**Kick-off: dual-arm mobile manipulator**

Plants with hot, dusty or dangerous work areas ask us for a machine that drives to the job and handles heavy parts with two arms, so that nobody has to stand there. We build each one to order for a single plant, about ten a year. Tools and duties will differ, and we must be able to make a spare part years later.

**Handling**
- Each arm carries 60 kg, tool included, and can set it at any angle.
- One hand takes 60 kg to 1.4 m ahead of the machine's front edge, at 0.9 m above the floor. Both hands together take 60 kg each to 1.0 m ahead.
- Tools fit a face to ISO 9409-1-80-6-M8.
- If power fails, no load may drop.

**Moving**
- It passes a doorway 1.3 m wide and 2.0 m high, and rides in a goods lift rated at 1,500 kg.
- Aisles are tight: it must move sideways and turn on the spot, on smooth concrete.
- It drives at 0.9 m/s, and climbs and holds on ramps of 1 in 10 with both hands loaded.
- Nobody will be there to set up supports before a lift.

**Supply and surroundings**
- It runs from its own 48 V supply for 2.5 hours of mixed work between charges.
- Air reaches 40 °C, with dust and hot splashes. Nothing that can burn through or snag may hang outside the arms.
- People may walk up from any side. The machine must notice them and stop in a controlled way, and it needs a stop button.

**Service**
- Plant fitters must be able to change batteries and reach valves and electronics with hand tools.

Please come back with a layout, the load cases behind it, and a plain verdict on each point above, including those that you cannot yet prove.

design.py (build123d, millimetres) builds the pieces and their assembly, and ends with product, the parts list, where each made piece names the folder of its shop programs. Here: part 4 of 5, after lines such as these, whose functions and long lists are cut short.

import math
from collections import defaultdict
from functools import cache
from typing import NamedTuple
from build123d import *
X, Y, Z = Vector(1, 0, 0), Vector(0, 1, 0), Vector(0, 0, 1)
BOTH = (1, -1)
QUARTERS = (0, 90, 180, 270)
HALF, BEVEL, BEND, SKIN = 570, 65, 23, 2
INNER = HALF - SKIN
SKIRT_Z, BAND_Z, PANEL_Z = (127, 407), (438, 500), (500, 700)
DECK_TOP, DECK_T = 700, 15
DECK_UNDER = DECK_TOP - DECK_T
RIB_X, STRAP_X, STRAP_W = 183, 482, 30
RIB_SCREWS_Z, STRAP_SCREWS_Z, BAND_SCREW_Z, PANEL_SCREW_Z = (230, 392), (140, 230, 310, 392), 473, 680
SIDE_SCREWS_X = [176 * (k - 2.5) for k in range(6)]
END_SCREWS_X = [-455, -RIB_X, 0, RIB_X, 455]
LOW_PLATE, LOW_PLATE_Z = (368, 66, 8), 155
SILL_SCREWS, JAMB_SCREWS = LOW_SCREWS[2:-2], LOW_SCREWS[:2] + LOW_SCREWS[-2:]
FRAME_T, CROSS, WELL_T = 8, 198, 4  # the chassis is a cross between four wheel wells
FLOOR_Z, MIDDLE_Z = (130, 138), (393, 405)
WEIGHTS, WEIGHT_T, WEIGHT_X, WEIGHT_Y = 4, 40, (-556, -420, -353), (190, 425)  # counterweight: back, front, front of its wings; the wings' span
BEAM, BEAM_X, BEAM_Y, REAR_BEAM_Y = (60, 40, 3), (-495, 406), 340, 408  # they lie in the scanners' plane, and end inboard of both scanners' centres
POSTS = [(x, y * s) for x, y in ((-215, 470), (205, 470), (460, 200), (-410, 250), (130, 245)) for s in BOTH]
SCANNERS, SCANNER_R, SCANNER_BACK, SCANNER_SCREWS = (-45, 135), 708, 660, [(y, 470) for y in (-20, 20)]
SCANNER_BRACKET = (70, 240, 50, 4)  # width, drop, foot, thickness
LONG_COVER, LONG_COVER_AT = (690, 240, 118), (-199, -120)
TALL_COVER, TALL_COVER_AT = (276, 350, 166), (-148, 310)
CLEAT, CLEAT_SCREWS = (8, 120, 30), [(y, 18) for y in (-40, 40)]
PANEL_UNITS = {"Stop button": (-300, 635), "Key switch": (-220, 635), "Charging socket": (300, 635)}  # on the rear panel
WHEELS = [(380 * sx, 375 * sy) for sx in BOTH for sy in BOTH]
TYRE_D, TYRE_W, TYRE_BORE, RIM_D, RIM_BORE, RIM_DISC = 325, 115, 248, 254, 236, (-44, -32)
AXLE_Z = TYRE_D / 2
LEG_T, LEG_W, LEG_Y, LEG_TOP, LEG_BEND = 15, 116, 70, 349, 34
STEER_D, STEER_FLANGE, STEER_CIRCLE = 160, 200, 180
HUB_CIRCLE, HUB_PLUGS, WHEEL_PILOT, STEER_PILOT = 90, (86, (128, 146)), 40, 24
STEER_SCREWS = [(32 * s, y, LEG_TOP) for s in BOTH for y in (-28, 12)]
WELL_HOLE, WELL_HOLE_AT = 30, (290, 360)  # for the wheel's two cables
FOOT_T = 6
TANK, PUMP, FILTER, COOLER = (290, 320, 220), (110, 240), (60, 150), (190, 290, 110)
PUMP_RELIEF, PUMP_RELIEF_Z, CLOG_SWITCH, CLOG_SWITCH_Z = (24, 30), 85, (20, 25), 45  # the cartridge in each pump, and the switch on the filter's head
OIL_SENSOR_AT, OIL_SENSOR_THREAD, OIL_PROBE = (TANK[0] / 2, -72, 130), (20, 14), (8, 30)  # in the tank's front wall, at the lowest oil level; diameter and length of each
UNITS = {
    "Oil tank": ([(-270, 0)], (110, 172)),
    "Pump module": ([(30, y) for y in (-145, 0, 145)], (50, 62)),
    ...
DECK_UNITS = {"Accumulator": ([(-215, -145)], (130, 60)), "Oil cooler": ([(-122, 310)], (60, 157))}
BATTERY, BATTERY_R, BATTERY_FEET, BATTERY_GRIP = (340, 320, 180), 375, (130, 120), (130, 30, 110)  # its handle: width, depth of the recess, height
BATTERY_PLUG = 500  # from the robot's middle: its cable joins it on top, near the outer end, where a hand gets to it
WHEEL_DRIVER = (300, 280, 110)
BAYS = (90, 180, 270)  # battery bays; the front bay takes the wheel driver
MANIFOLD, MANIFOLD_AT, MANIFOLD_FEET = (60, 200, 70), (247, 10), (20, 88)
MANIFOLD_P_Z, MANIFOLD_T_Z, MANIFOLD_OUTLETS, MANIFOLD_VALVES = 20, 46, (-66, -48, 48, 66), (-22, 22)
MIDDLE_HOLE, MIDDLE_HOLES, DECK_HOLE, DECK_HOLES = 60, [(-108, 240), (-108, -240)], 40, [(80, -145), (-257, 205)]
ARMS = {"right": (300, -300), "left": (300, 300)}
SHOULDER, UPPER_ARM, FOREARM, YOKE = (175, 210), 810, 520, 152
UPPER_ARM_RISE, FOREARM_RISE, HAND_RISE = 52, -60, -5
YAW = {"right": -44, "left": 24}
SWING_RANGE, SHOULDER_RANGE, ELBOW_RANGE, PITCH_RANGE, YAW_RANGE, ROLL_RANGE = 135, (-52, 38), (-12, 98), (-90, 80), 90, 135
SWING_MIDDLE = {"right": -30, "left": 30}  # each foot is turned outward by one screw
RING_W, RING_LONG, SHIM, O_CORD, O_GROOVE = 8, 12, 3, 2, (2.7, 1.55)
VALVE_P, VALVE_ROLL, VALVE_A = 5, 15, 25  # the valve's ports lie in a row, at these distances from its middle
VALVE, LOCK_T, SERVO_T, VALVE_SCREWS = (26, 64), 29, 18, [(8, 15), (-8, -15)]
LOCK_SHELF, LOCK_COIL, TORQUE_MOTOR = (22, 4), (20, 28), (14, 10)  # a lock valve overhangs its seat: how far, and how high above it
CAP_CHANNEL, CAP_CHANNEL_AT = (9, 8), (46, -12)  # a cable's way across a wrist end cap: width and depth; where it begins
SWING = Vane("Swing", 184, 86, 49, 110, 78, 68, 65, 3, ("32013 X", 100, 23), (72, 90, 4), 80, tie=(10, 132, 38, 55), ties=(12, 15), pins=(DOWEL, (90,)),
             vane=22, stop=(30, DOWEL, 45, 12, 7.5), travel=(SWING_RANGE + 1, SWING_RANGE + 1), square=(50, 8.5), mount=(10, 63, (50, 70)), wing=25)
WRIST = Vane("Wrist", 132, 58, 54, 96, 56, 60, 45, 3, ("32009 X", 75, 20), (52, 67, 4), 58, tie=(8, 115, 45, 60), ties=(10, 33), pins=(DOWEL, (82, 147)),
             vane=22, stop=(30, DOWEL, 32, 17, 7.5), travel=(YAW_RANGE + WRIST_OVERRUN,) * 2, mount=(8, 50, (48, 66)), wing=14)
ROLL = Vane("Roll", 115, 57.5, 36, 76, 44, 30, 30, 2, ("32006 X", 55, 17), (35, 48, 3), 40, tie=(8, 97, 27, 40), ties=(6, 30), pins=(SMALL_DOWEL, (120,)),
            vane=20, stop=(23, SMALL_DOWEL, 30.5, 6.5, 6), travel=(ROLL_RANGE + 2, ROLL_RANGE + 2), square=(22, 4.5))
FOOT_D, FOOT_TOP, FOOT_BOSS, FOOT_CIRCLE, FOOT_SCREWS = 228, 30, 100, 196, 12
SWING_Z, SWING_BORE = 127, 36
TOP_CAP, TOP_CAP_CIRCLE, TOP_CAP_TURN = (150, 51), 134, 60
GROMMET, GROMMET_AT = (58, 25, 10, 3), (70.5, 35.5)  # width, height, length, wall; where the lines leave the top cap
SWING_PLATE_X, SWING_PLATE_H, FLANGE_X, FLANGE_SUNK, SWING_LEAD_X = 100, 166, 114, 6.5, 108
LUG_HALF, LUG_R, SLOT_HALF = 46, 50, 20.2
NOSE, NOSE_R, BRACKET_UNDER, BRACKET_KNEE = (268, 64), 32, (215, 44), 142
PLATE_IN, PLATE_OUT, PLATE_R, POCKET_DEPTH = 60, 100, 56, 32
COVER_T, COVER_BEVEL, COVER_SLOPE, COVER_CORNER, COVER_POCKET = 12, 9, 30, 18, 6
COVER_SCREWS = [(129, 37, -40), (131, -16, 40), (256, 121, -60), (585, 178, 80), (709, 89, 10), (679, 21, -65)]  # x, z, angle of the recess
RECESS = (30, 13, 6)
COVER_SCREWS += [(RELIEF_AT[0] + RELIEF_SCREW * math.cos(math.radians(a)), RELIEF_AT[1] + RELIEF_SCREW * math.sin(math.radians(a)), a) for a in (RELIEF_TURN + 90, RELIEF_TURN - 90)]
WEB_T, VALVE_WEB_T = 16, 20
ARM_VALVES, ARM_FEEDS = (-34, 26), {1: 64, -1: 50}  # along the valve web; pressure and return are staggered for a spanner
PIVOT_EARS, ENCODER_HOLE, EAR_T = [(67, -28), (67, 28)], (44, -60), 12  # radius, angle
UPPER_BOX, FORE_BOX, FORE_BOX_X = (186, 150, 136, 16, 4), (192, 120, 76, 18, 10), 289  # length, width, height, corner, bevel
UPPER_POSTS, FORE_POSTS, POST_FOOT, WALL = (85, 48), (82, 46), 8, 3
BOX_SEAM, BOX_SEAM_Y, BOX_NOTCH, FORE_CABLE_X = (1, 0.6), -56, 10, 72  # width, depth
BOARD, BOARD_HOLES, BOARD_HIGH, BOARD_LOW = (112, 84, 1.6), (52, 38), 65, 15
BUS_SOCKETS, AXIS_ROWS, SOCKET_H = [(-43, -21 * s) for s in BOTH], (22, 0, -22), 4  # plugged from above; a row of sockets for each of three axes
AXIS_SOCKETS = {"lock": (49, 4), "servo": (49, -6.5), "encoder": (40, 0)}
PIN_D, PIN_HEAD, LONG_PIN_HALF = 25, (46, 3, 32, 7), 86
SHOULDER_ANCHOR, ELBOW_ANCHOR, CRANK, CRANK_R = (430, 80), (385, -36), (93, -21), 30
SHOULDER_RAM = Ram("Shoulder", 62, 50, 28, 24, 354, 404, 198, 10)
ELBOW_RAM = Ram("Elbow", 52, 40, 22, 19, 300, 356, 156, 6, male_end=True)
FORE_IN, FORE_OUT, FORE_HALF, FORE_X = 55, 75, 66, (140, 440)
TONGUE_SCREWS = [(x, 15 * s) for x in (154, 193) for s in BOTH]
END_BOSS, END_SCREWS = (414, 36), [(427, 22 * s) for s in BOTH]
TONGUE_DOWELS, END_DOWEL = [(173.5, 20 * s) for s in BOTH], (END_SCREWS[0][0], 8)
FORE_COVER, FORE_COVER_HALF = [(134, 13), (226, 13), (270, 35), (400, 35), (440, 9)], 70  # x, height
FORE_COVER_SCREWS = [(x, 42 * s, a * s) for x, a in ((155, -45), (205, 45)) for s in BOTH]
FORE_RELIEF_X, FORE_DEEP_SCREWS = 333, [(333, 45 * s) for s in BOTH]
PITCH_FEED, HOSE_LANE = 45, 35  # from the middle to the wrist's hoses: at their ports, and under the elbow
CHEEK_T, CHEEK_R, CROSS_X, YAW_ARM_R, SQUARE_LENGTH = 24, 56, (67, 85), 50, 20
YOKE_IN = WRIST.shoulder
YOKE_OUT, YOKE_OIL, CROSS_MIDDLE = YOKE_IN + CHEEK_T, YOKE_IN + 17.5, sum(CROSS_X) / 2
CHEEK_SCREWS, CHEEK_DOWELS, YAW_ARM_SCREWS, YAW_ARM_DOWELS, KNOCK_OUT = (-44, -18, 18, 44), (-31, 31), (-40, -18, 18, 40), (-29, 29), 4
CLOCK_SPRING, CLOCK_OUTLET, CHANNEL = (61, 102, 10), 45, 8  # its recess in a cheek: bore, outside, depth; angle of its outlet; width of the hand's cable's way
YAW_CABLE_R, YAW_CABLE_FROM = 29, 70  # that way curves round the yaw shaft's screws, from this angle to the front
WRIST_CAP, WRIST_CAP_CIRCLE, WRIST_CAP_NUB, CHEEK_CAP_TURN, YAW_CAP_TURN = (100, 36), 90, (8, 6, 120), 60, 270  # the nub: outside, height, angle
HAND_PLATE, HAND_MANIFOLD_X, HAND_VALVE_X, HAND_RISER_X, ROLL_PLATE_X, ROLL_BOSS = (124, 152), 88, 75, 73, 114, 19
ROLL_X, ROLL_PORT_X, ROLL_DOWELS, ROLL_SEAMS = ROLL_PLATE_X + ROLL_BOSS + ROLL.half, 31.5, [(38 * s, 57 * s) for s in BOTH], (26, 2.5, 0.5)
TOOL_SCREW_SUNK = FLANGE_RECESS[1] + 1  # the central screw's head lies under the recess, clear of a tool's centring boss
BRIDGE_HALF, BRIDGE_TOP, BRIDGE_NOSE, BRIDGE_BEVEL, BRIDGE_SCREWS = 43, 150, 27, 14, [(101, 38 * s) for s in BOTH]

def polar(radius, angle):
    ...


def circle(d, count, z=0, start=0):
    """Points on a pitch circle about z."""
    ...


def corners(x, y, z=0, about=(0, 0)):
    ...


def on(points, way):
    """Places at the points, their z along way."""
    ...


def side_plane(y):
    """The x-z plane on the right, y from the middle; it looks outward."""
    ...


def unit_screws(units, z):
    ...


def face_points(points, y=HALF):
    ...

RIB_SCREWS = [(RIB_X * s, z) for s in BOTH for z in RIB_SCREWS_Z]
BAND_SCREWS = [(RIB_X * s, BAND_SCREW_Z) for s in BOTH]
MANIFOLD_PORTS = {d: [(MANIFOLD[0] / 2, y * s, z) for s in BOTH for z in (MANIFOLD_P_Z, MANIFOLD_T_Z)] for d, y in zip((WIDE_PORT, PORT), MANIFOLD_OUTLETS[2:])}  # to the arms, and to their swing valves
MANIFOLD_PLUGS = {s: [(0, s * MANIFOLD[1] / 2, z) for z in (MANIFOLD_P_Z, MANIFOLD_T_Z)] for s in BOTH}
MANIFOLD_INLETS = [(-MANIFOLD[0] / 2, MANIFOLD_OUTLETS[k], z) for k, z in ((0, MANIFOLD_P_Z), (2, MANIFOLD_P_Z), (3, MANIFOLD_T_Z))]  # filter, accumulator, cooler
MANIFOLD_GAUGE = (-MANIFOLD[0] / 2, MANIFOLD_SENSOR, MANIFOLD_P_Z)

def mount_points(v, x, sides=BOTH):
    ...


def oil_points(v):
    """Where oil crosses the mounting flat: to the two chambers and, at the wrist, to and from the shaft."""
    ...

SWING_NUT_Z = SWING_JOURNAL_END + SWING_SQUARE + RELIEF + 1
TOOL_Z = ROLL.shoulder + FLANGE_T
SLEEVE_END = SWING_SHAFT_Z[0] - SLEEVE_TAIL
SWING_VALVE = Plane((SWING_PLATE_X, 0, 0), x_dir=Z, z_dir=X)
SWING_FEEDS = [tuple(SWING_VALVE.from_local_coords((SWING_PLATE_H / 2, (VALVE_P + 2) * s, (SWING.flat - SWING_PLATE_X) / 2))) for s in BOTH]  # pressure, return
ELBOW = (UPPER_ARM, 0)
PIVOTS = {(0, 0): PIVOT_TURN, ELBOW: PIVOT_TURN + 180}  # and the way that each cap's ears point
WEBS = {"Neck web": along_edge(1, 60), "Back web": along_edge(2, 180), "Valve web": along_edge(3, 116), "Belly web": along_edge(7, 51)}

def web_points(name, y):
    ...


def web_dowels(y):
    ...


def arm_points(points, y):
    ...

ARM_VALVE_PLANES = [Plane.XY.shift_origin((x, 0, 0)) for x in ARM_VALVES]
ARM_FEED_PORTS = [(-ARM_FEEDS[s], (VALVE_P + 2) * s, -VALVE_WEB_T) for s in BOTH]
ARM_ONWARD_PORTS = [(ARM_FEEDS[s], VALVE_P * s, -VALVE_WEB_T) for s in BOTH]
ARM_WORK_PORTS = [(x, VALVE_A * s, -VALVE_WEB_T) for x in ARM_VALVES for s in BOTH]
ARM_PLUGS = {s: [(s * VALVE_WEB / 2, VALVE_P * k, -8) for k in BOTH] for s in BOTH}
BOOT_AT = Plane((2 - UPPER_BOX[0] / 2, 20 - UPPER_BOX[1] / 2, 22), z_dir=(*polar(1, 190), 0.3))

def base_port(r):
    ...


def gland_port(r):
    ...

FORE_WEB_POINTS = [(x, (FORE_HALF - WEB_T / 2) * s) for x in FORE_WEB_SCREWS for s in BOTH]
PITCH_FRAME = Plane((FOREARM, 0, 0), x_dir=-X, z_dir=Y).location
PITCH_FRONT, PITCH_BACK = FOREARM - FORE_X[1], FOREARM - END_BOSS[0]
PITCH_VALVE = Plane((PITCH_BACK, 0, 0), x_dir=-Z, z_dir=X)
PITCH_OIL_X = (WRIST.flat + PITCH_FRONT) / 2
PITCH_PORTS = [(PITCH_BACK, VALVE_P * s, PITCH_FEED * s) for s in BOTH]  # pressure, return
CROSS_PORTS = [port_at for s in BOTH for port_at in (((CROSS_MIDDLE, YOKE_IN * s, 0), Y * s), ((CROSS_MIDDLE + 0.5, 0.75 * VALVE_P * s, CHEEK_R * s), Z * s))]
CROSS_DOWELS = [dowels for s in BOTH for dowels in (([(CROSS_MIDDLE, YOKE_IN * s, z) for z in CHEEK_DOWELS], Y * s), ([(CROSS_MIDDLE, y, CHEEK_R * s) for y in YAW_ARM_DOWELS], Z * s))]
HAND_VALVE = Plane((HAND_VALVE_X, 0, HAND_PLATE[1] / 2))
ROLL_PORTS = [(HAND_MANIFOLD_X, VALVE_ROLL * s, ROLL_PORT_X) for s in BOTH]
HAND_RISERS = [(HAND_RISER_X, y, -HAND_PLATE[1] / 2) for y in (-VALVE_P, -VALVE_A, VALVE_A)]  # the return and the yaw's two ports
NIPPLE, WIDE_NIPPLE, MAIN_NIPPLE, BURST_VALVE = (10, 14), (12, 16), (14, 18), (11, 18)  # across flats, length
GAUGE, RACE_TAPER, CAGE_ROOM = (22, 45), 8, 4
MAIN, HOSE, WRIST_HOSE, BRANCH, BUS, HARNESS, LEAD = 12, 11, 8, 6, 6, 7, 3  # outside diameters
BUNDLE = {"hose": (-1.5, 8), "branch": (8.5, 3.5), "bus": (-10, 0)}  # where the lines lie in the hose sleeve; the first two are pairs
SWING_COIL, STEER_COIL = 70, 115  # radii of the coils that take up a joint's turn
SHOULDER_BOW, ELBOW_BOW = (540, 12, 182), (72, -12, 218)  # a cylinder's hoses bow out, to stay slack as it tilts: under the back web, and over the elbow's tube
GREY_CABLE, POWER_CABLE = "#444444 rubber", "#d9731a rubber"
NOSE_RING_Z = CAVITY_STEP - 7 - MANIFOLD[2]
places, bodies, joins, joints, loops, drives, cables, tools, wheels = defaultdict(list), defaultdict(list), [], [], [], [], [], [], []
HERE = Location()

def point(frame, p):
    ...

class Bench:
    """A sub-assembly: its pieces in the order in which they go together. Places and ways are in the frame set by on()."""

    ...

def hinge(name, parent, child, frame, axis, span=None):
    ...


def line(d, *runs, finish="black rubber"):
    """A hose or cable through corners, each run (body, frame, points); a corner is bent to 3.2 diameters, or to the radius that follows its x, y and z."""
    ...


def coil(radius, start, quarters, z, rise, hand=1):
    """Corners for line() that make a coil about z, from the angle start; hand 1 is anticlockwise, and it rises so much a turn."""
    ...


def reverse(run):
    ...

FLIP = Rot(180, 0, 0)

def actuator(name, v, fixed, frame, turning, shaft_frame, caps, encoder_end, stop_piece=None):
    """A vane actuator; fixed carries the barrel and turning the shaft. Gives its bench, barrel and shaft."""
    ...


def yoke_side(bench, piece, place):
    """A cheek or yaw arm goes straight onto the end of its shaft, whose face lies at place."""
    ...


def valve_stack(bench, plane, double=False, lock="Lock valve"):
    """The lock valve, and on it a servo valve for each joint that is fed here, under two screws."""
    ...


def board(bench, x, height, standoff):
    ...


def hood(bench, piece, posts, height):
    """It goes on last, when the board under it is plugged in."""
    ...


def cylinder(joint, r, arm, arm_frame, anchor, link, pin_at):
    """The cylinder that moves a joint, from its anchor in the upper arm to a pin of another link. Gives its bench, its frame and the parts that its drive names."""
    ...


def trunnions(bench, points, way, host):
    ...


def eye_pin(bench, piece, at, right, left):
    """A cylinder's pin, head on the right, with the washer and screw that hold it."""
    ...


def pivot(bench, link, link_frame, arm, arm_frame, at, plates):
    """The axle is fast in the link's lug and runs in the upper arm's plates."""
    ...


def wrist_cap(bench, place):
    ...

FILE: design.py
def build_arm(main, deck, side):
    turret, upper, fore, yoke, hand, tool = (f"{side} {n}" for n in ("turret", "upper arm", "forearm", "yoke", "hand", "tool"))
    deck_f = Pos(*ARMS[side], DECK_TOP)
    swing_f = deck_f * Pos(0, 0, SWING_Z)
    shoulder_f = deck_f * Pos(SHOULDER[0], 0, SHOULDER[1])
    upper_f = shoulder_f * Rot(0, -UPPER_ARM_RISE, 0)
    fore_f = upper_f * Pos(UPPER_ARM, 0, 0) * Rot(0, UPPER_ARM_RISE - FOREARM_RISE, 0)
    yoke_f = fore_f * Pos(FOREARM, 0, 0) * Rot(0, FOREARM_RISE - HAND_RISE, 0)
    hand_f = yoke_f * Pos(YOKE, 0, 0) * Rot(0, 0, YAW[side])
    roll_f = hand_f * Plane((ROLL_X, 0, 0), x_dir=Z, z_dir=X).location
    bent = HAND_RISE - FOREARM_RISE
    hinge(f"{side} swing", "frame", turret, deck_f, Z, (SWING_MIDDLE[side] - SWING_RANGE, SWING_MIDDLE[side] + SWING_RANGE))
    shoulder = hinge(f"{side} shoulder", turret, upper, upper_f, -Y, SHOULDER_RANGE)
    elbow = hinge(f"{side} elbow", upper, fore, fore_f, -Y, ELBOW_RANGE)
    hinge(f"{side} pitch", fore, yoke, yoke_f, -Y, [end - bent for end in PITCH_RANGE])
    hinge(f"{side} yaw", yoke, hand, hand_f, Z, (-YAW_RANGE - YAW[side], YAW_RANGE - YAW[side]))
    hinge(f"{side} roll", hand, tool, roll_f, Z, (-ROLL_RANGE, ROLL_RANGE))

    # swing: the shaft stands in the foot, the barrel turns
    middle = Rot(0, 0, SWING_MIDDLE[side])
    swing, swing_barrel, swing_shaft = actuator(f"{side} swing actuator", SWING, turret, swing_f, "frame", swing_f * middle, ["Swing end cap"] * 2, 0)
    swing.on("frame", swing_f)
    swing.put("Ring nut KMK12", Pos(0, 0, SWING.shoulder), Z, 25)
    swing.body = turret
    swing.rings(oil_points(SWING), X, sunk=False)
    swing.put("Swing manifold", HERE, X)
    swing.several("Nipple", SWING_FEEDS, Z, 15)
    valve_stack(swing, SWING_VALVE)
    bracket = swing.put("Shoulder bracket", Pos(0, 0, -SWING_Z), X, 60)
    swing.screws("Screw M10x40", mount_points(SWING, FLANGE_X), X, FLANGE_SUNK)
    deck.on("frame", deck_f)
    deck.put("Arm plate", HERE, Z)
    joins.append([swing_shaft, deck.put("Swing foot", middle, Z), "press"])
    deck.screws("Screw M10x35", circle(FOOT_CIRCLE, FOOT_SCREWS, -DECK_T), -Z)
    deck.fit(swing, Z, 110)
    deck.put("Ring nut KMK9", Pos(0, 0, SWING_Z - SWING_NUT_Z) * FLIP, -Z, 30)
    main.on(turret, swing_f * Pos(0, 0, SWING.end))
    sleeve = main.put("Hose sleeve", Pos(0, 0, -SWING.end), Z, 300)
    main.put("Bundle grommet", Pos(0, 0, SLEEVE_END - SWING.end), -Z, 20, press=sleeve)
    cap = main.put("Top cap", HERE, Z, 30)
    main.put("Grommet", Pos(GROMMET_AT[0], 0, GROMMET_AT[1]), X, 12, press=cap)
    main.screws("Screw M4x16", circle(TOP_CAP_CIRCLE, 3, TOP_CAP[1], TOP_CAP_TURN), Z, TOP_CAP[1] - 8)

    # upper arm, built round its two cylinders
    shoulder_ram, shoulder_ram_f, shoulder_by = cylinder(shoulder, SHOULDER_RAM, upper, upper_f, SHOULDER_ANCHOR, turret, point(deck_f, (NOSE[0], 0, NOSE[1])))
    elbow_ram, elbow_ram_f, elbow_by = cylinder(elbow, ELBOW_RAM, upper, upper_f, ELBOW_ANCHOR, fore, point(fore_f, (CRANK[0], 0, CRANK[1])))
    valve_f = upper_f * WEBS["Valve web"]
    valves = Bench(f"{side} valve web", upper, valve_f)
    valves.put("Valve web")
    for s in BOTH:
        valves.plugs(ARM_PLUGS[s], X * s)
    valves.several("Wide nipple", ARM_FEED_PORTS, -Z, 15)
    valves.several("Nipple", ARM_ONWARD_PORTS + ARM_WORK_PORTS, -Z, 15)
    for plane in ARM_VALVE_PLANES:
        valve_stack(valves, plane)
    board(valves, 0, BOARD_HIGH, "Long standoff")
    arm = Bench(upper, upper, upper_f)
    anchors = (SHOULDER_ANCHOR, ELBOW_ANCHOR)
    web_screws = lambda s: arm.screws("Screw M6x40", [(place * Pos(*p)).position for name, place in WEBS.items() for p in web_points(name, PLATE_OUT * s)], Y * s, 12)
    plates = [arm.put("Right arm plate")]
    arm.dowels(web_dowels(-PLATE_IN), Y, plates * 2)
    webs = [arm.put(name, WEBS[name], Y) for name in ("Neck web", "Back web", "Belly web")]
    arm.fit(valves, Y)
    web_screws(-1)
    arm.dowels(web_dowels(PLATE_IN), Y, webs)
    trunnions(arm, arm_points(anchors, -PLATE_IN), Y, plates[0])
    arm.fit(shoulder_ram, Y, 150)
    arm.fit(elbow_ram, Y, 150)
    left = Bench(f"{side} arm's left plate", upper, upper_f)
    plates.append(left.put("Left arm plate"))
    trunnions(left, arm_points(anchors, PLATE_IN), -Y, plates[1])
    arm.fit(left, Y, 60)
    web_screws(1)
    for s, plate in zip((-1, 1), plates):
        for place in on(arm_points(PIVOTS, (PLATE_IN + RING_W) * s), -Y * s):
            arm.put("Wrist dust seal", place, -Y * s, 20, press=plate)
    for anchor in anchors:
        eye_pin(arm, "Anchor pin", anchor, LONG_PIN_HALF, LONG_PIN_HALF)
    for s, cover in ((-1, "Right arm cover"), (1, "Left arm cover")):
        arm.put(cover, HERE, Y * s)
        arm.screws("Screw M5x16", arm_points(COVER_SCREWS, (PLATE_OUT + COVER_T) * s), Y * s, RECESS[2])
    main.on(upper, upper_f)
    main.fit(arm, X, 200)
    pivot(main, turret, shoulder_f, upper, upper_f, (0, 0), plates)
    main.on(turret, deck_f)
    trunnions(main, arm_points([NOSE], -LUG_HALF), -Y, bracket)
    eye_pin(main, "Nose pin", NOSE, LONG_PIN_HALF, LUG_HALF)

    # hand: yaw actuator, manifold and roll actuator
    roll, roll_barrel, roll_shaft = actuator(f"{side} roll actuator", ROLL, hand, roll_f, tool, roll_f, ["Roll front cap", "Roll plate"], 1)
    roll.on(tool, roll_f)
    roll.put("Ring nut KMK5", FLIP * Pos(0, 0, ROLL.shoulder), -Z, 25)
    flange = roll.put("Tool flange", HERE, Z, press=roll_shaft)
    roll.screws("Countersunk screw M12x30", [(0, 0, TOOL_Z)], Z, TOOL_SCREW_SUNK)
    yaw, yaw_barrel, yaw_shaft = actuator(hand, WRIST, hand, hand_f, yoke, yoke_f * Pos(YOKE, 0, 0), ["Wrist end cap"] * 2, 0)
    yaw.on(hand, hand_f)
    yaw.rings(oil_points(WRIST), X, sunk=False)
    manifold = yaw.put("Hand manifold", HERE, X)
    yaw.rings(ROLL_PORTS, X, piece="Valve O-ring")
    yaw.dowels([(HAND_MANIFOLD_X, y, z) for y, z in ROLL_DOWELS], X, [manifold] * 2)
    yaw.plugs(HAND_RISERS[:1], -Z, "Bleed screw")
    yaw.plugs(HAND_RISERS[1:], -Z, "Wide plug")
    yaw.fit(roll, X, 40)
    yaw.screws("Screw M8x60", mount_points(WRIST, ROLL_PLATE_X), X, 11)
    valve_stack(yaw, HAND_VALVE, double=True)
    cross = Bench(f"{side} cross block", yoke, yoke_f)
    block_copy = cross.put("Cross block")
    for at, way in CROSS_PORTS:
        cross.rings([at], way)
    for points, way in CROSS_DOWELS:
        cross.dowels(points, way, [block_copy] * 2)
    for turn in (FLIP, HERE):  # lower arm, cross block, upper arm: each comes down square onto its O-rings
        yaw.on(yoke, yoke_f * turn)
        if turn is HERE:
            yaw.fit(cross, Z, 200)
        yoke_side(yaw, "Yaw arm", Pos(YOKE, 0, YOKE_IN))
        yaw.plugs([(CROSS_X[0], 0, YOKE_OIL)], -X)
    for turn in (HERE, FLIP):
        yaw.on(yoke, yoke_f * turn)
        yaw.screws("Screw M8x60", [(CROSS_MIDDLE, y, YOKE_OUT) for y in YAW_ARM_SCREWS], Z, 9)
    wrist_cap(yaw, Pos(YOKE, 0, YOKE_OUT) * Rot(0, 0, YAW_CAP_TURN))

    # forearm, built back from the pitch actuator
    pitch_f = fore_f * PITCH_FRAME
    shaft_f = yoke_f * Pos(-FOREARM, 0, 0) * PITCH_FRAME
    pitch, pitch_barrel, pitch_shaft = actuator(fore, WRIST, fore, pitch_f, yoke, shaft_f, ["Wrist end cap"] * 2, 1, "Pitch stop")
    left_cap = f"Wrist end cap-{len(places['Wrist end cap']) - 1}"
    pitch.on(fore, pitch_f)
    pitch.rings(oil_points(WRIST), X, sunk=False)
    end_plate = pitch.put("Pitch manifold", HERE, X)
    pitch.screws("Screw M8x30", mount_points(WRIST, PITCH_FRONT), X, 8.5)
    for s in BOTH:
        pitch.plugs([(PITCH_OIL_X, VALVE_P * s, (WRIST.end - 4) * s)], Z * s)
    pitch.several("Nipple", PITCH_PORTS, X, 15)
    valve_stack(pitch, PITCH_VALVE, lock="Pitch lock valve")
    box_f = fore_f * Pos(0, 0, FORE_HALF)
    lid = Bench(f"{side} forearm board", fore, box_f)
    lid.put("Forearm web")
    board(lid, FORE_BOX_X, BOARD_LOW, "Short standoff")
    pitch.frame = fore_f
    for s in BOTH:
        pitch.dowels([(END_DOWEL[0], FORE_IN * s, -END_DOWEL[1] * s)], Y * s, [end_plate])
    plate = pitch.put("Forearm plate", HERE, -Y)
    pitch.dowels(arm_points(TONGUE_DOWELS, -FORE_IN), Y, [plate] * 2)
    knuckle = pitch.put("Knuckle", HERE, Y, 100)
    pitch.dowels(arm_points(TONGUE_DOWELS, FORE_IN), Y, [knuckle] * 2)
    pitch.frame = fore_f * FLIP
    pitch.put("Forearm plate", HERE, -Y)
    pitch.put("Forearm web", Pos(0, 0, FORE_HALF), Z)
    pitch.frame = fore_f
    pitch.fit(lid, Z, 40)
    for turn in (HERE, FLIP):
        pitch.frame = fore_f * turn
        pitch.screws("Screw M10x30", arm_points(TONGUE_SCREWS + END_SCREWS, -FORE_OUT), -Y, 10)
        pitch.screws("Screw M6x30", arm_points(FORE_WEB_POINTS, -FORE_OUT), -Y)
        pitch.frame = fore_f * turn * side_plane(FORE_OUT).location
        pitch.put("Forearm cover", HERE, Z)
        pitch.screws("Screw M5x16", [(p[0], p[1], FORE_COVER[2][1]) for p in FORE_COVER_SCREWS + FORE_DEEP_SCREWS], Z, FORE_COVER[2][1] - 6)
    pitch.on(fore, pitch_f)
    case, rotor = pitch.copy("Clock spring case", HERE), pitch.copy("Clock spring rotor", pitch_f.inverse() * shaft_f, yoke)
    pitch.step([case, rotor], Z, 30)
    joins.append([case, left_cap, "glue"])
    pitch.on(yoke, yoke_f)
    pitch.fit(yaw, X, 60)
    for turn in (HERE, FLIP):
        pitch.frame = yoke_f * turn
        yoke_side(pitch, "Cheek", side_plane(YOKE_IN).location)
        pitch.plugs([(CROSS_X[1], -YOKE_OIL, 0)], X)
        pitch.screws("Screw M8x30", [(CROSS_MIDDLE, -YOKE_OUT, z) for z in CHEEK_SCREWS], -Y, 9)
        wrist_cap(pitch, side_plane(YOKE_OUT).location * Rot(0, 0, CHEEK_CAP_TURN))
    main.on(fore, fore_f)
    main.fit(pitch, Z + X * 0.3, 200)
    eye_pin(main, "Crank pin", CRANK, LUG_HALF, LUG_HALF)
    pivot(main, fore, fore_f, upper, upper_f, ELBOW, plates)
    main.on(upper, valve_f)
    main.put("Cable boot", BOOT_AT.location, BOOT_AT.z_dir, 15, press=hood(main, "Upper box", UPPER_POSTS, UPPER_BOX[2]))
    main.on(fore, box_f * Pos(FORE_BOX_X, 0, 0))
    hood(main, "Forearm box", FORE_POSTS, FORE_BOX[2])
    main.on(hand, hand_f)
    main.put("Bridge", HERE, Z, 80)
    main.screws("Screw M4x16", [(x, y, BRIDGE_TOP) for x, y in BRIDGE_SCREWS], Z, BRIDGE_TOP - HAND_PLATE[1] / 2 - POST_FOOT)

    # peak at 210 bar, rated at 180, but pitch and yaw at 150 and 128; the speeds are what a valve of 6.5 L/min gives without load, or less, and the pumps and accumulator feed three or four axes so at once
    # the cylinders' figures are for pushing, which lifts the load; they pull with 28 and 18 kN
    # The brake is the lock valve, which shuts both chambers; a vane then creeps slowly. A moving arm is stopped over its port reliefs: the stretched, loaded swing within 5 degrees.
    # If a cylinder's hose bursts, the valve in that cylinder's port shuts.
    drives.extend([
        {"joint": f"{side} swing", "by": [swing_barrel, swing_shaft], "rated": 920, "peak": 1070, "speed": 45, "brake": True},
        {"joint": f"{side} shoulder stroke", "by": shoulder_by, "rated": 35000, "peak": 41000, "speed": 50, "brake": True},
        {"joint": f"{side} elbow stroke", "by": elbow_by, "rated": 22600, "peak": 26000, "speed": 80, "brake": True},
        {"joint": f"{side} pitch", "by": [pitch_barrel, pitch_shaft], "rated": 580, "peak": 680, "speed": 90, "brake": True},
        {"joint": f"{side} yaw", "by": [yaw_barrel, yaw_shaft], "rated": 580, "peak": 680, "speed": 90, "brake": True},
        {"joint": f"{side} roll", "by": [roll_barrel, roll_shaft], "rated": 260, "peak": 300, "speed": 180, "brake": True}])
    # From the encoders, the chambers' pressures and the tilt, the safety controller works out the centre of mass, parked or not, and bars every move that would bring it within 125 of the wheels' line.
    # So what holds the robot down is always 1.5 times what tips it: one hand takes 60 kg to full reach ahead, and both take 60 kg to 1,640 ahead of the middle.
    # Within 250 it slows wrists and hands to 0.5 m/s: if all lock valves shut at once, a tenth of the 160 J or more that would overturn it goes into rocking.
    # The wheel brakes give 2,950 N, 1.8 times what the laden robot needs on 1 in 8, and 0.22 of its weight; it drives only in poses that take 0.3 to lift a wheel.
    tools.append({"on": flange, "at": point(roll_f, (0, 0, TOOL_Z)), "payload_kg": 60})
    arm_lines(side, (turret, deck_f), (upper, upper_f), (upper, valve_f), (fore, fore_f), (yoke, yoke_f), (hand, hand_f),
              (f"{side} shoulder tube", shoulder_ram_f), (f"{side} elbow tube", elbow_ram_f))


def socket(row, kind):
    x, y = AXIS_SOCKETS[kind]
    return x, AXIS_ROWS[row] + y


def arm_lines(side, turret, upper, valves, fore, yoke, hand, shoulder_ram, elbow_ram):
    """Each link is (body, frame). Oil and the bus come up the hollow swing shaft and stay between the plates of the arm."""
    base, below = ("frame", HERE), ("frame", turret[1])
    sign = math.copysign(1, ARMS[side][1])
    tip, bore_top = -VALVE_WEB_T - NIPPLE[1], SWING_Z + SWING.shoulder
    upper_board, fore_board = BOARD_HIGH + BOARD[2], FORE_HALF + BOARD_LOW + BOARD[2]

    def outlet(y, z, x, high, nipple):
        y, z = MANIFOLD_AT[1] + sign * y, MIDDLE_Z[1] + z
        return *base, [(MANIFOLD_AT[0] + MANIFOLD[0] / 2 + nipple[1], y, z), (x, y, z), (x, y + 20 * sign, DECK_TOP + high), (ARMS[side][0] + SWING_COIL, sign * 170, DECK_TOP + high)]

    def up_the_shaft(x, y, high, d, quarters=9):
        """Two and a half turns under the deck wind and unwind with the swing, so that nothing is twisted; from the sleeve's tail on, a line turns with the arm."""
        turns = coil(SWING_COIL, sign * 90 * (9 - quarters), quarters, high, d + 1, sign)
        top = turns[-1][2] + d / 4
        return ((*below, [*turns, (-SWING_COIL, sign * (SWING_COIL + 10), top, 34), (-SWING_COIL, y, top, 3 * d if d > BUS else 24), (x, y, top, 3 * d)]),
                (*turret, [(x, y, SWING_Z + SLEEVE_END), (x, y, bore_top - 20)]))

    def over_shoulder(y, lane, start=BUNDLE["bus"], high=251):
        """Then down and up in a loop that pays out as the shoulder sinks."""
        return ((*turret, [(*start, high), (84, y, high), (130, y, 272)]),
                (*upper, [(110, y, 48), (250, y, 120), (400, lane, 156), (490, lane, 160), (505, lane, 50), (580, lane, 50)]))

    def arch(x, y, to, board_top, high, shift=0):
        """Up past the board's edge, over it, and down into a socket."""
        return [(x + shift, y, board_top + high), (to[0] + shift, to[1], board_top + high), (to[0] + shift, to[1], board_top + SOCKET_H)]

    def to_upper_board(x, y, to, high, d=LEAD):
        return *valves, [(x, y, -VALVE_WEB_T - 4 * d), *arch(x, y, to, upper_board, high)]

    def to_forearm_board(s, y, to, high, d=LEAD):
        x = s * (FORE_CABLE_X + 4)
        return *fore, [(FORE_BOX_X + x, y, FORE_HALF - WEB_T - 3.3 * d), *arch(x, y, to, fore_board, high, FORE_BOX_X)]

    def under_elbow(y, low=0):
        """A loop in the upper arm pays out as the elbow straightens."""
        s = math.copysign(1, y)
        return ((*upper, [(635 + low, 53 * s, 82 + low), (635 + low, 53 * s, 12 + low), (740, 53 * s, 32 + low)]),
                (*fore, [(30, 53 * s, -62), (105, y, -62), (175, y, -40), (250, y, -40)]))

    for s, z, x, high, branch_high in ((1, MANIFOLD_P_Z, 342, -127, -191), (-1, MANIFOLD_T_Z, 330, -166, -215)):  # pressure, return
        feed_x, feed_y, _ = ARM_FEED_PORTS[s < 0]
        wide_tip, spot = -VALVE_WEB_T - WIDE_NIPPLE[1], (BUNDLE["hose"][0], BUNDLE["hose"][1] * s)
        line(HOSE, outlet(MANIFOLD_OUTLETS[2], z, x, high, WIDE_NIPPLE), *up_the_shaft(*spot, high, HOSE), *over_shoulder(14 * s, 34 * s, spot, 250),
             (*valves, [(feed_x, feed_y, wide_tip - 38), (feed_x, feed_y, wide_tip)]))
        feed = SWING_FEEDS[s < 0]
        spot = BUNDLE["branch"][0], math.copysign(BUNDLE["branch"][1], feed[1])
        line(BRANCH, outlet(MANIFOLD_OUTLETS[3], z, x, branch_high, NIPPLE), *up_the_shaft(*spot, branch_high, BRANCH),
             (*turret, [(*spot, 239.5, 3 * BRANCH), (*feed[:2], 245.5), (*feed[:2], SWING_Z + feed[2] + NIPPLE[1])]))
        line(WRIST_HOSE, (*valves, [(ARM_FEEDS[s], VALVE_P * s, tip), (ARM_FEEDS[s], VALVE_P * s, tip - 28)]), *under_elbow(HOSE_LANE * s),
             (*fore, [(350, PITCH_FEED * s, VALVE_P * s), (END_BOSS[0] - NIPPLE[1], PITCH_FEED * s, VALVE_P * s)]))
    for r, ram, x, link, bow in ((SHOULDER_RAM, shoulder_ram, ARM_VALVES[0], upper, SHOULDER_BOW), (ELBOW_RAM, elbow_ram, ARM_VALVES[1], elbow_ram, ELBOW_BOW)):
        for s, (top, _, z) in zip(BOTH, (base_port(r), gland_port(r))):
            along = [(top + 24, -20, 0), (top + 38, -14, z - 80)] if r is SHOULDER_RAM and s < 0 else []
            line(BRANCH, (*valves, [(x, VALVE_A * s, tip), (x - (8 if r is ELBOW_RAM and s < 0 else 0), VALVE_A * s, tip - (24 if s > 0 else 40))]), (*link, [(bow[0], bow[1] * s, bow[2])]),
                 (*ram, along + [(top + BURST_VALVE[1] + (34 if r is SHOULDER_RAM and s > 0 else 22), 0, z), (top + BURST_VALVE[1], 0, z)]))

    # the bus: 24 V, the lock valves' 24 V and CAN, from the safety controller to the upper board and on to the forearm's
    x, y = UNITS["Safety controller"][0][0]
    x, high = x - 1 - 4 * sign, -95
    line(BUS, (*base, [(x, y + 52, 470), (x, -330, 470), (x, -330, 620), (110, sign * 185, 620), (200, ARMS[side][1] - sign * SWING_COIL, DECK_TOP + high)]),
         *up_the_shaft(*BUNDLE["bus"], high, BUS, 10), *over_shoulder(0, 24), to_upper_board(-28, 46, BUS_SOCKETS[0], 47, BUS), finish=GREY_CABLE)
    line(BUS, reverse(to_upper_board(28, 46, BUS_SOCKETS[1], 57, BUS)), under_elbow(45, 10)[0], (*fore, [(30, 53, -52), (105, 52, -50), (175, 48, -40), (235, 48, -40), (250, 0, -5)]),
         to_forearm_board(-1, 0, BUS_SOCKETS[0], 30, BUS), finish=GREY_CABLE)

    def lead(*runs, d=LEAD):
        line(d, *runs, finish=GREY_CABLE)

    def back_to_board(y, x, hole_y, kind, high):
        run = over_shoulder(y, y - 19)
        return (*turret, run[0][2][2:]), run[1], to_upper_board(x, hole_y, socket(0, kind), high)

    valve_top, servo_x = SWING_Z + VALVE[0] / 2 + LOCK_SHELF[0], SWING_PLATE_X + LOCK_T + SERVO_T
    lead((*turret, [(SWING_LEAD_X - 1.6, 0, valve_top), (SWING_LEAD_X - 1.6, 0, 226), (SWING_LEAD_X, -23, 242)]), *back_to_board(-23, -32, -45, "lock", 38))
    lead((*turret, [(servo_x, 0, SWING_Z), (servo_x + 18, 0, SWING_Z), (servo_x + 18, 0, valve_top + 5), (SWING_LEAD_X + 1.6, 0, valve_top + 5), (SWING_LEAD_X + 1.6, 0, 222), (SWING_LEAD_X + 4, -27, 240)]), *back_to_board(-27, -28, -48, "servo", 30))
    lead((*turret, [(40, -23, SWING_Z + SWING.end), (40, -23, 246), (84, -23, 246)]), *back_to_board(-31, -28, -44, "encoder", 34))
    for (x, z), turn in PIVOTS.items():  # the encoders of shoulder and elbow
        spot = lambda radius, angle, y: (x + polar(radius, turn + angle)[0], y, z + polar(radius, turn + angle)[1])
        stator = (WRIST.ring + WRIST.bearing[1]) / 4, ENCODER_HOLE[1] - 30
        way = [(130, -52, 20), (330, -45, 130), (540, -45, 150)] if x == 0 else [(740, -48, 50)]
        lead((*upper, [spot(*stator, -PLATE_OUT), spot(*stator, -PLATE_OUT - 14), spot(*ENCODER_HOLE, -PLATE_OUT - 14), spot(*ENCODER_HOLE, -50), *way]),
             to_upper_board(28 if x else -24, -45, socket(2 if x else 1, "encoder"), 16))
    for row, x, s in zip((1, 2), ARM_VALVES, BOTH):  # their valves, under the board
        for kind, z, out, high in (("lock", LOCK_T / 2, 64, 25), ("servo", LOCK_T + SERVO_T / 2, 58, 20)):
            lead((*valves, [(x - 4, VALVE[1] / 2 * s, z), (x - 4, out * s, z), *arch(x - 4, out * s, socket(row, kind), upper_board, high)]))

    for kind, y, x, (low, high) in (("servo", -6, END_BOSS[0] - LOCK_T - SERVO_T / 2, (37, 47)), ("lock", 7, END_BOSS[0] - LOCK_T / 2, (42, 42))):  # the pitch valves
        lead((*fore, [(x, y, VALVE[1] / 2), (x, y, low)]), (*fore, [(FORE_BOX_X + FORE_CABLE_X + 4, y, high), *to_forearm_board(1, y, socket(0, kind), 16)[2][1:]]))

    def from_wrist(s, x, y):
        """From the end cap's channel on one side, under the forearm's cover and in by its window, behind the pitch valves."""
        floor, z = WRIST.end - CAP_CHANNEL[1] / 2, CAP_CHANNEL_AT[1] * s
        return [(FOREARM - CAP_CHANNEL_AT[0] - CAP_CHANNEL[0] / 2, floor * s, z), (x, floor * s, z), (x, y, z)]

    split = FORE_BOX_X + FORE_CABLE_X + 4, 0
    lead((*fore, [(FOREARM - 31, -WRIST.end - 1.5, 9), (FOREARM - 42, -WRIST.end - 1.5, 11), *from_wrist(-1, split[0] - 27, -6.5)]),
         (*fore, [(split[0] - 8, -6.5, 44), *arch(split[0] - 8 - FORE_BOX_X, -6.5, socket(0, "encoder"), fore_board, 22, FORE_BOX_X)]))

    # the hand's harness is six leads in one sleeve; it crosses the pitch joint in the clock spring, lies still on the yoke, and fans out over the yaw axis under the bridge
    for row in (1, 2):
        for k, kind in enumerate(AXIS_SOCKETS):
            lead((*fore, [(*split, fore_board), *arch(split[0] - FORE_BOX_X, split[1], socket(row, kind), fore_board, 12 + 3 * k, FORE_BOX_X)]), d=2)
    lead((*fore, [*from_wrist(1, split[0] - 30, split[1]), (*split, FORE_HALF - 4), (*split, fore_board)]), d=HARNESS)
    sunk, outlet_y = YOKE_OUT - CHANNEL / 2, YOKE_IN + CLOCK_SPRING[2] / 2
    on_cheek = lambda radius: (polar(radius, CLOCK_OUTLET)[0], outlet_y, polar(radius, CLOCK_OUTLET)[1])
    entry = Vector(YOKE, 0, sunk) + Vector(*polar(YAW_CABLE_R, YAW_CABLE_FROM)) + Vector(*polar(84, YAW_CABLE_FROM + 90))
    bend = (YOKE + YAW_CABLE_R, YAW_CABLE_R * math.tan(math.radians(YAW_CABLE_FROM / 2)), sunk, YAW_CABLE_R)
    lead((*yoke, [on_cheek(CLOCK_SPRING[1] / 2 + 6), on_cheek(100), tuple(entry), bend, (YOKE + YAW_CABLE_R, -1, sunk)]), d=HARNESS)
    foot, near, over = HAND_PLATE[1] / 2, HAND_VALVE_X - VALVE[0] / 2, YOKE_OUT + 28
    loop = *yoke, [(YOKE + YAW_CABLE_R, -1, sunk), (YOKE + YAW_CABLE_R, -1, YOKE_OUT + 14), (YOKE - 8, 0, YOKE_OUT + 14)]
    rise = lambda y: [(-8, 0, over), (16, y / 3, over), (40, y, over)]
    for x, s, z in ((near + 14, 1, LOCK_T / 2), (near + 14, -1, LOCK_T / 2), (near + 8, 1, LOCK_T + SERVO_T / 2)):  # the lock valve's two leads, and the sandwich valve's
        lead(loop, (*hand, [*rise(38.5 * s), (x, 38.5 * s, over), (x, 38.5 * s, foot + z), (x, VALVE[1] / 2 * s, foot + z)]), d=2)
    lead(loop, (*hand, [*rise(-16), *[(x, -16, foot + LOCK_T + 1.5 * SERVO_T) for x in (52, near)]]), d=2)
    lead(loop, (*hand, [*rise(14), (55, 14, over - 2), (55, 14, WRIST.end + 2), (32, 12, WRIST.end + 1)]), d=2)
    x, low = HAND_MANIFOLD_X + 4, foot + LOCK_SHELF[1] / 2  # the roll encoder's passes under the lock valve
    lead(loop, (*hand, [*rise(-36), (x, -36, over), (x, -36, low), (x, 2, low), (x, 0, ROLL.bearing[1] / 2 + 6), (ROLL_X - ROLL.end, 0, ROLL.bearing[1] / 2)]), d=2)


def wheel_name(x, y):
    return ("front" if x > 0 else "rear") + (" left" if y > 0 else " right")


def steering_frame(x, y):
    """Its y points outward."""
    return Pos(x, y, 0) * Rot(0, 0, 0 if y > 0 else 180)


def oil_sensor_seat():
    return Vector(*UNITS["Oil tank"][0][0], MIDDLE_Z[1]) + Vector(OIL_SENSOR_AT)

def build_platform(main):
    floor = main.put("Floor")
    for a in BAYS:
        main.put("Battery guide", Rot(0, 0, a), Z, weld=floor)
    wells = [main.put("Wheel well", Rot(0, 0, a), Z, weld=floor) for a in QUARTERS]
    middle = main.put("Middle plate", HERE, Z, weld=wells)
    for a in QUARTERS:
        main.frame = Rot(0, 0, a)
        main.put("End frame", HERE, -Y, weld=[floor, middle])
        for s in BOTH if a % 180 else ():
            main.put("Strap", Pos(STRAP_X * s, 0, 0), -Y, weld=middle)
    main.frame, beam_z = HERE, MIDDLE_Z[1] + BEAM[1] / 2
    rear = main.put("Rear beam", Pos(BEAM_X[0] + BEAM[0] / 2, 0, beam_z) * Rot(0, 0, 90), Z, 60, weld=middle)
    sides = [main.put("Long beam", Pos((sum(BEAM_X) + BEAM[0]) / 2, (BEAM_Y - BEAM[0] / 2) * s, beam_z), Z, 60, weld=[middle, rear]) for s in BOTH]
    main.put("Cross beam", Pos(BEAM_X[1] - BEAM[0] / 2, 0, beam_z) * Rot(0, 0, 90), Z, 60, weld=[middle, *sides])
    for x, y in POSTS:
        main.put("Post", Pos(x, y, DECK_UNDER), Z, 60, weld=middle)
    under = [rear, *sides]
    for k in range(WEIGHTS):
        under = main.put("Counterweight", Pos(0, 0, MIDDLE_Z[1] + BEAM[1] + k * WEIGHT_T), Z, 260, weld=under)
    for x, y in MIDDLE_HOLES:
        main.put("Middle grommet", Pos(x, y, MIDDLE_Z[0]), Z, 25, press=middle)
    for well, (sx, sy) in zip(wells, ((1, 1), (-1, 1), (-1, -1), (1, -1))):
        main.put("Well grommet", on([(WELL_HOLE_AT[0] * sx, (CROSS - WELL_T) * sy, WELL_HOLE_AT[1])], Y * sy)[0], Y * sy, 15, press=well)

    for x, y in WHEELS:
        name, steer_f = wheel_name(x, y), steering_frame(x, y)
        leg, wheel = name + " leg", name + " wheel"
        hub_f = steer_f * Pos(0, 0, AXLE_Z) * Rot(-90, 0, 0)
        main.on("frame", steer_f)
        steering = main.unit([("Steering case", "frame"), ("Steering output", leg)], HERE, -Z, 60)
        main.screws("Screw M10x22", circle(STEER_CIRCLE, 4, MIDDLE_Z[0] - 12, 45), -Z)
        main.body = leg
        main.put("Wheel leg", HERE, -Z)
        main.screws("Screw M8x30", [(px, py, LEG_TOP - LEG_T) for px, py, _ in STEER_SCREWS], -Z)
        bench = Bench(wheel, wheel, hub_f)
        rim = bench.put("Rim")
        wheels.append([wheel, bench.put("Tyre", HERE, Z, TYRE_W + 10, press=rim)])
        hub = bench.unit([("Hub drive case", leg), ("Hub drive output", wheel)], HERE, Z, 120)
        bench.screws("Screw M8x25", circle(HUB_CIRCLE, 6, RIM_DISC[0]), -Z)
        main.frame = hub_f
        main.fit(bench, -Z, 20)
        main.screws("Screw M8x30", circle(HUB_CIRCLE, 6, LEG_Y + LEG_T), Z)
        hinge(name + " steering", "frame", leg, Pos(x, y, LEG_TOP), Z, (-90, 90))
        hinge(wheel, leg, wheel, Pos(x, y, AXLE_Z), Y)
        drives.extend([{"joint": name + " steering", "by": steering, "rated": 120, "peak": 250, "speed": 60, "brake": True},
                       {"joint": wheel, "by": hub, "rated": 105, "peak": 230, "speed": 360, "brake": True}])

    for a in QUARTERS:
        main.on("frame", Rot(0, 0, a))
        main.put("Battery" if a in BAYS else "Wheel driver", Pos(BATTERY_R, 0, FLOOR_Z[1]), X, 400)
        main.screws("Screw M8x20", corners(*BATTERY_FEET, FLOOR_Z[0], (BATTERY_R, 0)), -Z)
    main.frame = HERE

    def set_down(bench, units, z):
        for piece, (spots, _) in units.items():
            for spot in spots:
                bench.put(piece, Pos(*spot, z), Z, 300)
        bench.screws("Screw M6x16", unit_screws(units, z + FOOT_T), Z)

    set_down(main, UNITS, MIDDLE_Z[1])
    main.several("Oil sensor", [oil_sensor_seat()], X, OIL_PROBE[1] + 2)
    manifold = Bench("main manifold", "frame", Pos(*MANIFOLD_AT, MIDDLE_Z[1]))
    manifold.put("Main manifold")
    for s in BOTH:
        manifold.plugs(MANIFOLD_PLUGS[s], Y * s, "Main plug")
    for piece, ports in zip(("Wide nipple", "Nipple"), MANIFOLD_PORTS.values()):
        manifold.several(piece, ports, X, 15)
    manifold.plugs(MANIFOLD_INLETS, -X, "Main nipple")
    manifold.plugs([MANIFOLD_GAUGE], -X, "Pressure sensor")
    for piece, y in zip(("Relief valve", "Dump valve"), MANIFOLD_VALVES):
        cartridge = Bench(piece.lower(), "frame", manifold.frame * Pos(0, y, MANIFOLD[2]))
        cartridge.put(piece)
        cartridge.put("Head O-ring", Pos(0, 0, O_GROOVE[1] / 2), -Z, 50)
        cartridge.put("Nose O-ring", Pos(0, 0, NOSE_RING_Z), -Z, 10)
        manifold.fit(cartridge, Z, 60)
    main.fit(manifold, Z, 300)
    main.screws("Screw M6x60", corners(*MANIFOLD_FEET, MIDDLE_Z[1] + MANIFOLD[2], MANIFOLD_AT), Z, 20)

    top = Bench("deck", "frame")
    deck = top.put("Deck")
    for a in QUARTERS:
        top.put("Deck rail", Rot(0, 0, a), -Z, weld=deck)
    covers = [(piece, Pos(*at, DECK_TOP), size[0]) for piece, size, at in (("Long cover", LONG_COVER, LONG_COVER_AT), ("Tall cover", TALL_COVER, TALL_COVER_AT))]
    for _, place, length in covers:
        for a in (0, 180):
            top.put("Cleat", place * Rot(0, 0, a) * Pos(length / 2 - SKIN, 0, 0), Z, weld=deck)
    for angle in SCANNERS:
        top.put("Scanner bracket", Rot(0, 0, angle), -Z, weld=deck)
    for x, y in DECK_HOLES:
        top.put("Deck grommet", Pos(x, y, DECK_UNDER), Z, 25, press=deck)
    for angle in SCANNERS:
        top.frame = Rot(0, 0, angle)
        top.put("Scanner", HERE, X, 120)
        top.screws("Screw M5x12", [(SCANNER_BACK - SCANNER_BRACKET[3], y, z) for y, z in SCANNER_SCREWS], -X)
    main.fit(top, Z, 320)
    main.screws("Countersunk screw M10x30", [(x, y, DECK_TOP) for x, y in POSTS], Z)
    set_down(main, DECK_UNITS, DECK_TOP)
    (_, long_place, _), (_, tall_place, _) = covers
    main.put("Long cover", long_place, Z, 180)
    tall = Bench("tall cover", "frame", tall_place)
    walls = tall.put("Tall cover")
    tall.put("Cover lid", Pos(0, 0, TALL_COVER[2]), Z, weld=walls)
    main.fit(tall, Z, 180)
    for _, main.frame, length in covers:
        for s in BOTH:
            main.screws("Button screw M4x8", [(s * length / 2, y, z) for y, z in CLEAT_SCREWS], X * s)
    return top


def build_panels(main):
    screw = "Button screw M4x8"
    for a in (90, 270, 0, 180):  # front and rear, then the sides
        main.on("frame", Rot(0, 0, a))
        skirt = Bench(f"skirt at {a} degrees", "frame", main.frame)
        skirt.put("End skirt" if a % 180 else "Side skirt")
        skirt.put("Low plate", HERE, -Y)
        skirt.put("Sill", HERE, Y)
        skirt.screws("Countersunk screw M5x16", face_points(SILL_SCREWS, HALF + LOW_PLATE[2]), -Y)
        main.fit(skirt, -Y, 120)
        main.screws("Countersunk screw M5x16", face_points(JAMB_SCREWS, HALF + LOW_PLATE[2]), -Y)
        main.screws(screw, face_points(RIB_SCREWS), -Y)
        for s in () if a % 180 else BOTH:
            main.screws(screw, [(HALF * s, -STRAP_X, z) for z in STRAP_SCREWS_Z], X * s)
        if a == 270:
            panel = Bench("rear panel", "frame", main.frame)
            sheet = panel.put("Rear panel")
            panel.put("Vent filter", HERE, Y, glue=sheet)
            main.fit(panel, -Y, 120)
        else:
            main.put("Front panel" if a % 180 else "Side panel", HERE, -Y, 120)
        main.screws(screw, face_points([(x, PANEL_SCREW_Z) for x in (END_SCREWS_X if a % 180 else SIDE_SCREWS_X)]), -Y)
        for piece, at in PANEL_UNITS.items() if a == 270 else ():
            main.several(piece, face_points([at]), -Y, 60)
            main.several("Panel nut", face_points([at], INNER), Y, 50)
    for a in (90, 270):
        main.frame = Rot(0, 0, a)
        main.put("Band", HERE, X - Y, 60)
        main.screws(screw, face_points(BAND_SCREWS), -Y)
        main.screws(screw, [(HALF, y, z) for y, z in BAND_SCREWS], X)


def platform_lines():
    def run(d, *points, finish=GREY_CABLE):
        line(d, ("frame", HERE, points), finish=finish)

    def hose(d, *points):
        run(d, *points, finish="black rubber")

    def power(d, *points):
        run(d, *points, finish=POWER_CABLE)

    def side_of(name, x, z):
        """A point on the side of a cabinet that faces the middle."""
        ((cx, cy),), (_, half) = UNITS[name]
        return cx + x, cy - math.copysign(half - 10, cy), z

    def leave(name, x, z, y, high=None):
        start = side_of(name, x, z)
        return start, (start[0], y, z), *([(start[0], y, high)] if high else [])

    floor, tank_x = MIDDLE_Z[1], UNITS["Oil tank"][0][0][0] + TANK[0] / 2
    filter_x, filter_y = UNITS["Pressure filter"][0][0]
    inlets = [(MANIFOLD_AT[0] + x - MAIN_NIPPLE[1], MANIFOLD_AT[1] + y, floor + z) for x, y, z in MANIFOLD_INLETS]
    (hole_x, hole_y), (cooler_x, cooler_y) = DECK_HOLES
    for k, (x, y) in enumerate(UNITS["Pump module"][0]):
        hose(16, (tank_x, y * 0.9, floor + 60), (x - PUMP[1] / 2, y * 0.9, floor + 60))
        hose(WRIST_HOSE, (x - PUMP[1] / 2, y * 0.9, floor + PUMP_RELIEF_Z), (tank_x, y * 0.9, floor + PUMP_RELIEF_Z))  # from its relief valve
        to = filter_y + 18 * (k - 1)
        hose(WRIST_HOSE, (x - 90, y, floor + 100), (x - 90, y, 545 + 12 * k), (190, to, 545 + 12 * k), (190, to, floor + 50), (filter_x - 30, to, floor + 50))
        power(10, *leave("Contactor box", 30 + 14 * k, 510, 300 - 12 * k, 602 - 12 * k), (x + 100, y, 602 - 12 * k), (x + 100, y, floor + PUMP[0] + FOOT_T + 2))
    bend_x, cooler = inlets[0][0] - 40, DECK_UNITS["Oil cooler"][0][0][0] - COOLER[0] / 2
    hose(MAIN, (filter_x, filter_y + 30, floor + 60), (filter_x, -105, floor + 105), (bend_x, -105, floor + 105), (bend_x, *inlets[0][1:]), inlets[0])
    hose(MAIN, (DECK_UNITS["Accumulator"][0][0][0] + 220, hole_y, DECK_TOP + 58), (hole_x, hole_y, DECK_TOP + 58), (hole_x, hole_y, 590), (bend_x, inlets[1][1], 590), (bend_x, *inlets[1][1:]), inlets[1])
    hose(MAIN, inlets[2], (bend_x, *inlets[2][1:]), (bend_x, inlets[2][1], 645), (cooler_x, cooler_y - 9, 645), (cooler_x, cooler_y - 9, DECK_TOP + 70), (cooler, cooler_y - 9, DECK_TOP + 70))
    hose(MAIN, (cooler, cooler_y + 9, DECK_TOP + 95), (cooler_x, cooler_y + 9, DECK_TOP + 95), (cooler_x, cooler_y + 9, 580), (cooler_x, TANK[1] / 2, 580))

    (left_x, left_y), (right_x, right_y) = MIDDLE_HOLES
    lid, under = FLOOR_Z[1] + BATTERY[2], MIDDLE_Z[0] - 32
    rise = lambda dx, dy, z: [(left_x + dx, left_y + dy, z), side_of("Contactor box", left_x + dx - UNITS["Contactor box"][0][0][0], z)]
    power(12, (left_x - 14, BATTERY_PLUG, lid), (left_x - 14, BATTERY_PLUG, under), (left_x - 14, left_y + 12, under), *rise(-14, 12, 470))
    power(12, (-BATTERY_PLUG, 60, lid), (-BATTERY_PLUG, 60, under), (left_x - 14, 60, under), (left_x - 14, left_y - 10, under), *rise(-14, -10, 490))
    power(12, (left_x - 30, -BATTERY_PLUG, lid), (left_x - 30, -BATTERY_PLUG, under), (left_x - 30, -200, under), (left_x, -140, under), (left_x, left_y + 2, under), *rise(0, 2, 510))
    driver_x, driver_z = BATTERY_R - WHEEL_DRIVER[0] / 2, FLOOR_Z[1] + WHEEL_DRIVER[2]
    power(12, (driver_x, 100, driver_z - 30), (left_x + 15, 100, driver_z - 30), (left_x + 15, 100, under), (left_x + 15, left_y - 8, under), *rise(15, -8, 470))
    for name, x, y in (("Computer", -45, -6), ("Safety controller", -25, 12)):  # CAN, and safe torque off
        run(BUS, *leave(name, x, 460, right_y - 40), (right_x + y, right_y, 490 + y), (right_x + y, right_y, under - 14), (driver_x - 60, -y - 50, under - 14), (driver_x - 60, -y - 50, driver_z - 30), (driver_x, -y - 50, driver_z - 30))
    for x, y in WHEELS:
        sx, sy = math.copysign(1, x), math.copysign(1, y)
        leg = wheel_name(x, y) + " leg", steering_frame(x, y)
        hole_x, hole_z = WELL_HOLE_AT[0] * sx, WELL_HOLE_AT[1]
        to_driver = lambda dx, lane: [(hole_x + dx, (CROSS + 30) * sy, hole_z), (hole_x + dx, (CROSS - 25) * sy, hole_z), (hole_x + dx, lane * sy, hole_z - 28), (driver_x + 140 + dx, lane * sy, hole_z - 28), (driver_x + 140 + dx, lane * sy, driver_z)]
        lane = 120 if x > 0 else 84
        run(8, (x - 40 * sx, y - 69 * sy, LEG_TOP + 26), (x - 68 * sx, y - 118 * sy, LEG_TOP + 26), *to_driver(6 * sx, lane))
        px, pz = polar(HUB_PLUGS[0], HUB_PLUGS[1][1])
        turns = coil(STEER_COIL, 180, 4 if sx == sy else 5, LEG_TOP + 5, 9)  # it winds and unwinds with the steering
        out = (-STEER_COIL, -40, LEG_TOP + 14) if sx == sy else (abs(x) - WELL_HOLE_AT[0] + 6, -STEER_COIL, LEG_TOP + 14)
        line(8, (*leg, [(px, 40, AXLE_Z - pz), (px, 70, AXLE_Z - pz), (px, 70, LEG_TOP - 8), (-STEER_COIL, 20, LEG_TOP + 4)]),
             ("frame", leg[1], [*turns, out]), ("frame", HERE, to_driver(-6 * sx, lane - 12 * sx)[sx != sy:]), finish=GREY_CABLE)

    (box_x, box_y), (converter_x, _) = UNITS["Contactor box"][0][0], UNITS["Converter"][0][0]
    power(8, (box_x + 70, box_y, 450), (converter_x - 45, box_y, 450))
    (buffer_x, buffer_y), = UNITS["Buffer module"][0]
    run(BUS, *leave("Converter", 35, 470, 330), (180, 280, 470), (180, buffer_y, 470), (buffer_x - 40, buffer_y, 470))
    run(BUS, (box_x + 70, -box_y, 450), (converter_x - 45, -box_y, 450))  # computer to safety controller
    for name, x, z in (("Computer", 50, 630), ("Safety controller", 28, 632)):
        run(BUS, *leave("Converter", -x / 2, 480, 345, z), *leave(name, x, 490, -345, z)[::-1])
    run(BUS, *leave("Safety controller", -14, 490, -350, 660), *leave("Contactor box", 5, 545, 350, 660)[::-1])
    run(5, *leave("Converter", 20, 490, 350, 670), (cooler_x + 11, cooler_y, 662), (cooler_x + 11, cooler_y, DECK_TOP + 45), (cooler, cooler_y, DECK_TOP + 45))
    pumps = [(x + 40, y, floor + PUMP[0] + FOOT_T + 2) for x, y in UNITS["Pump module"][0]]  # CAN, from pump to pump
    run(5, *leave("Computer", 30, 495, -340, 539), (*pumps[0][:2], 539), pumps[0])
    for k, ((x, y, z), (_, to, _)) in enumerate(zip(pumps, pumps[1:])):
        run(5, (x - 20 - 20 * k, y, z), (x - 20 - 20 * k, y, z + 17), (x - 20 - 20 * k, to, z + 17), (x - 20 - 20 * k, to, z))
    tilt = UNITS["Tilt sensor"][0][0]
    run(5, *leave("Safety controller", -38, 425, -370, 460), (*tilt, 460), (*tilt, floor + 30))
    gauge = Vector(*MANIFOLD_AT, floor) + Vector(MANIFOLD_GAUGE) - X * GAUGE[1]
    run(5, tuple(gauge), (155, gauge.Y, gauge.Z), (155, gauge.Y, 530), (155, -195, 530), (70, -205, 530), *leave("Computer", 40, 475, -350, 530)[::-1])
    oil = oil_sensor_seat() + X * GAUGE[1]
    run(5, tuple(oil), (-40, oil.Y, oil.Z), (-40, -215, oil.Z), *leave("Safety controller", 28, 460, -320)[::-1])
    z = floor + CLOG_SWITCH_Z
    run(5, (filter_x, filter_y - 30 - CLOG_SWITCH[1], z), (filter_x, -300, z), *leave("Computer", 55, z, -300)[::-1])
    dump = (MANIFOLD_AT[0], MANIFOLD_AT[1] + MANIFOLD_VALVES[1])
    run(5, *leave("Safety controller", 14, 490, -350, 650), (200, -200, 650), (*dump, 620), (*dump, floor + MANIFOLD[2] + 60))
    safety_x, safety_y = UNITS["Safety controller"][0][0]
    for k, angle in enumerate(SCANNERS):
        ahead = [(safety_x + 30, safety_y + 30, 540), (400, -420, 550)] if k == 0 else [(safety_x - 30, safety_y + 30, 672), (-300, -330, 672), (-500, -310, 672), (-520, 330, 665)]
        run(5, (*ahead[0][:2], floor + 100), *ahead, (*polar(SCANNER_R - 10, angle + 6), (560, 640)[k]), (*polar(SCANNER_R, angle), (530, 610)[k]), (*polar(SCANNER_R, angle), BAND_Z[1] - 1))
    stop_at, key_at, socket_at = ((45 - HALF, -y, z) for y, z in PANEL_UNITS.values())
    run(5, stop_at, (-475, *stop_at[1:]), (-485, -300, 660), (-300, -345, 660), (safety_x, safety_y, 660), (safety_x, safety_y, floor + 100))
    run(5, key_at, (-490, *key_at[1:]), (-490, 340, 614), (box_x - 30, box_y - 20, 620), (box_x - 30, box_y - 20, floor + 150))
    power(10, socket_at, (-480, *socket_at[1:]), (-500, 0, 640), (-480, 330, 640), (box_x, box_y - 40, 640), (box_x, box_y - 40, floor + 150))


def build():
    main = Bench("robot", "frame")
    deck = build_platform(main)
    for side in ARMS:
        build_arm(main, deck, side)
    build_panels(main)
    platform_lines()
    return main.steps


def copies(piece, shape):
    return [place * shape for place in places[piece]]


# ================================================================ what each piece is
STEEL, SHEET, ALLOY, AL, HARD_AL, PRINT = "mild steel S235", "steel DC01", "alloy steel 42CrMo4", "aluminium 6061-T6", "aluminium 7075-T6", "PA12"
PALE, GREY, BLACK = "#d9d9d9 paint", "#878787 paint", "#262626 paint"
COVER_GREY, ARM_GREY, ARM_DARK = "#757575 paint", "#666666 anodised", "#333333 anodised"
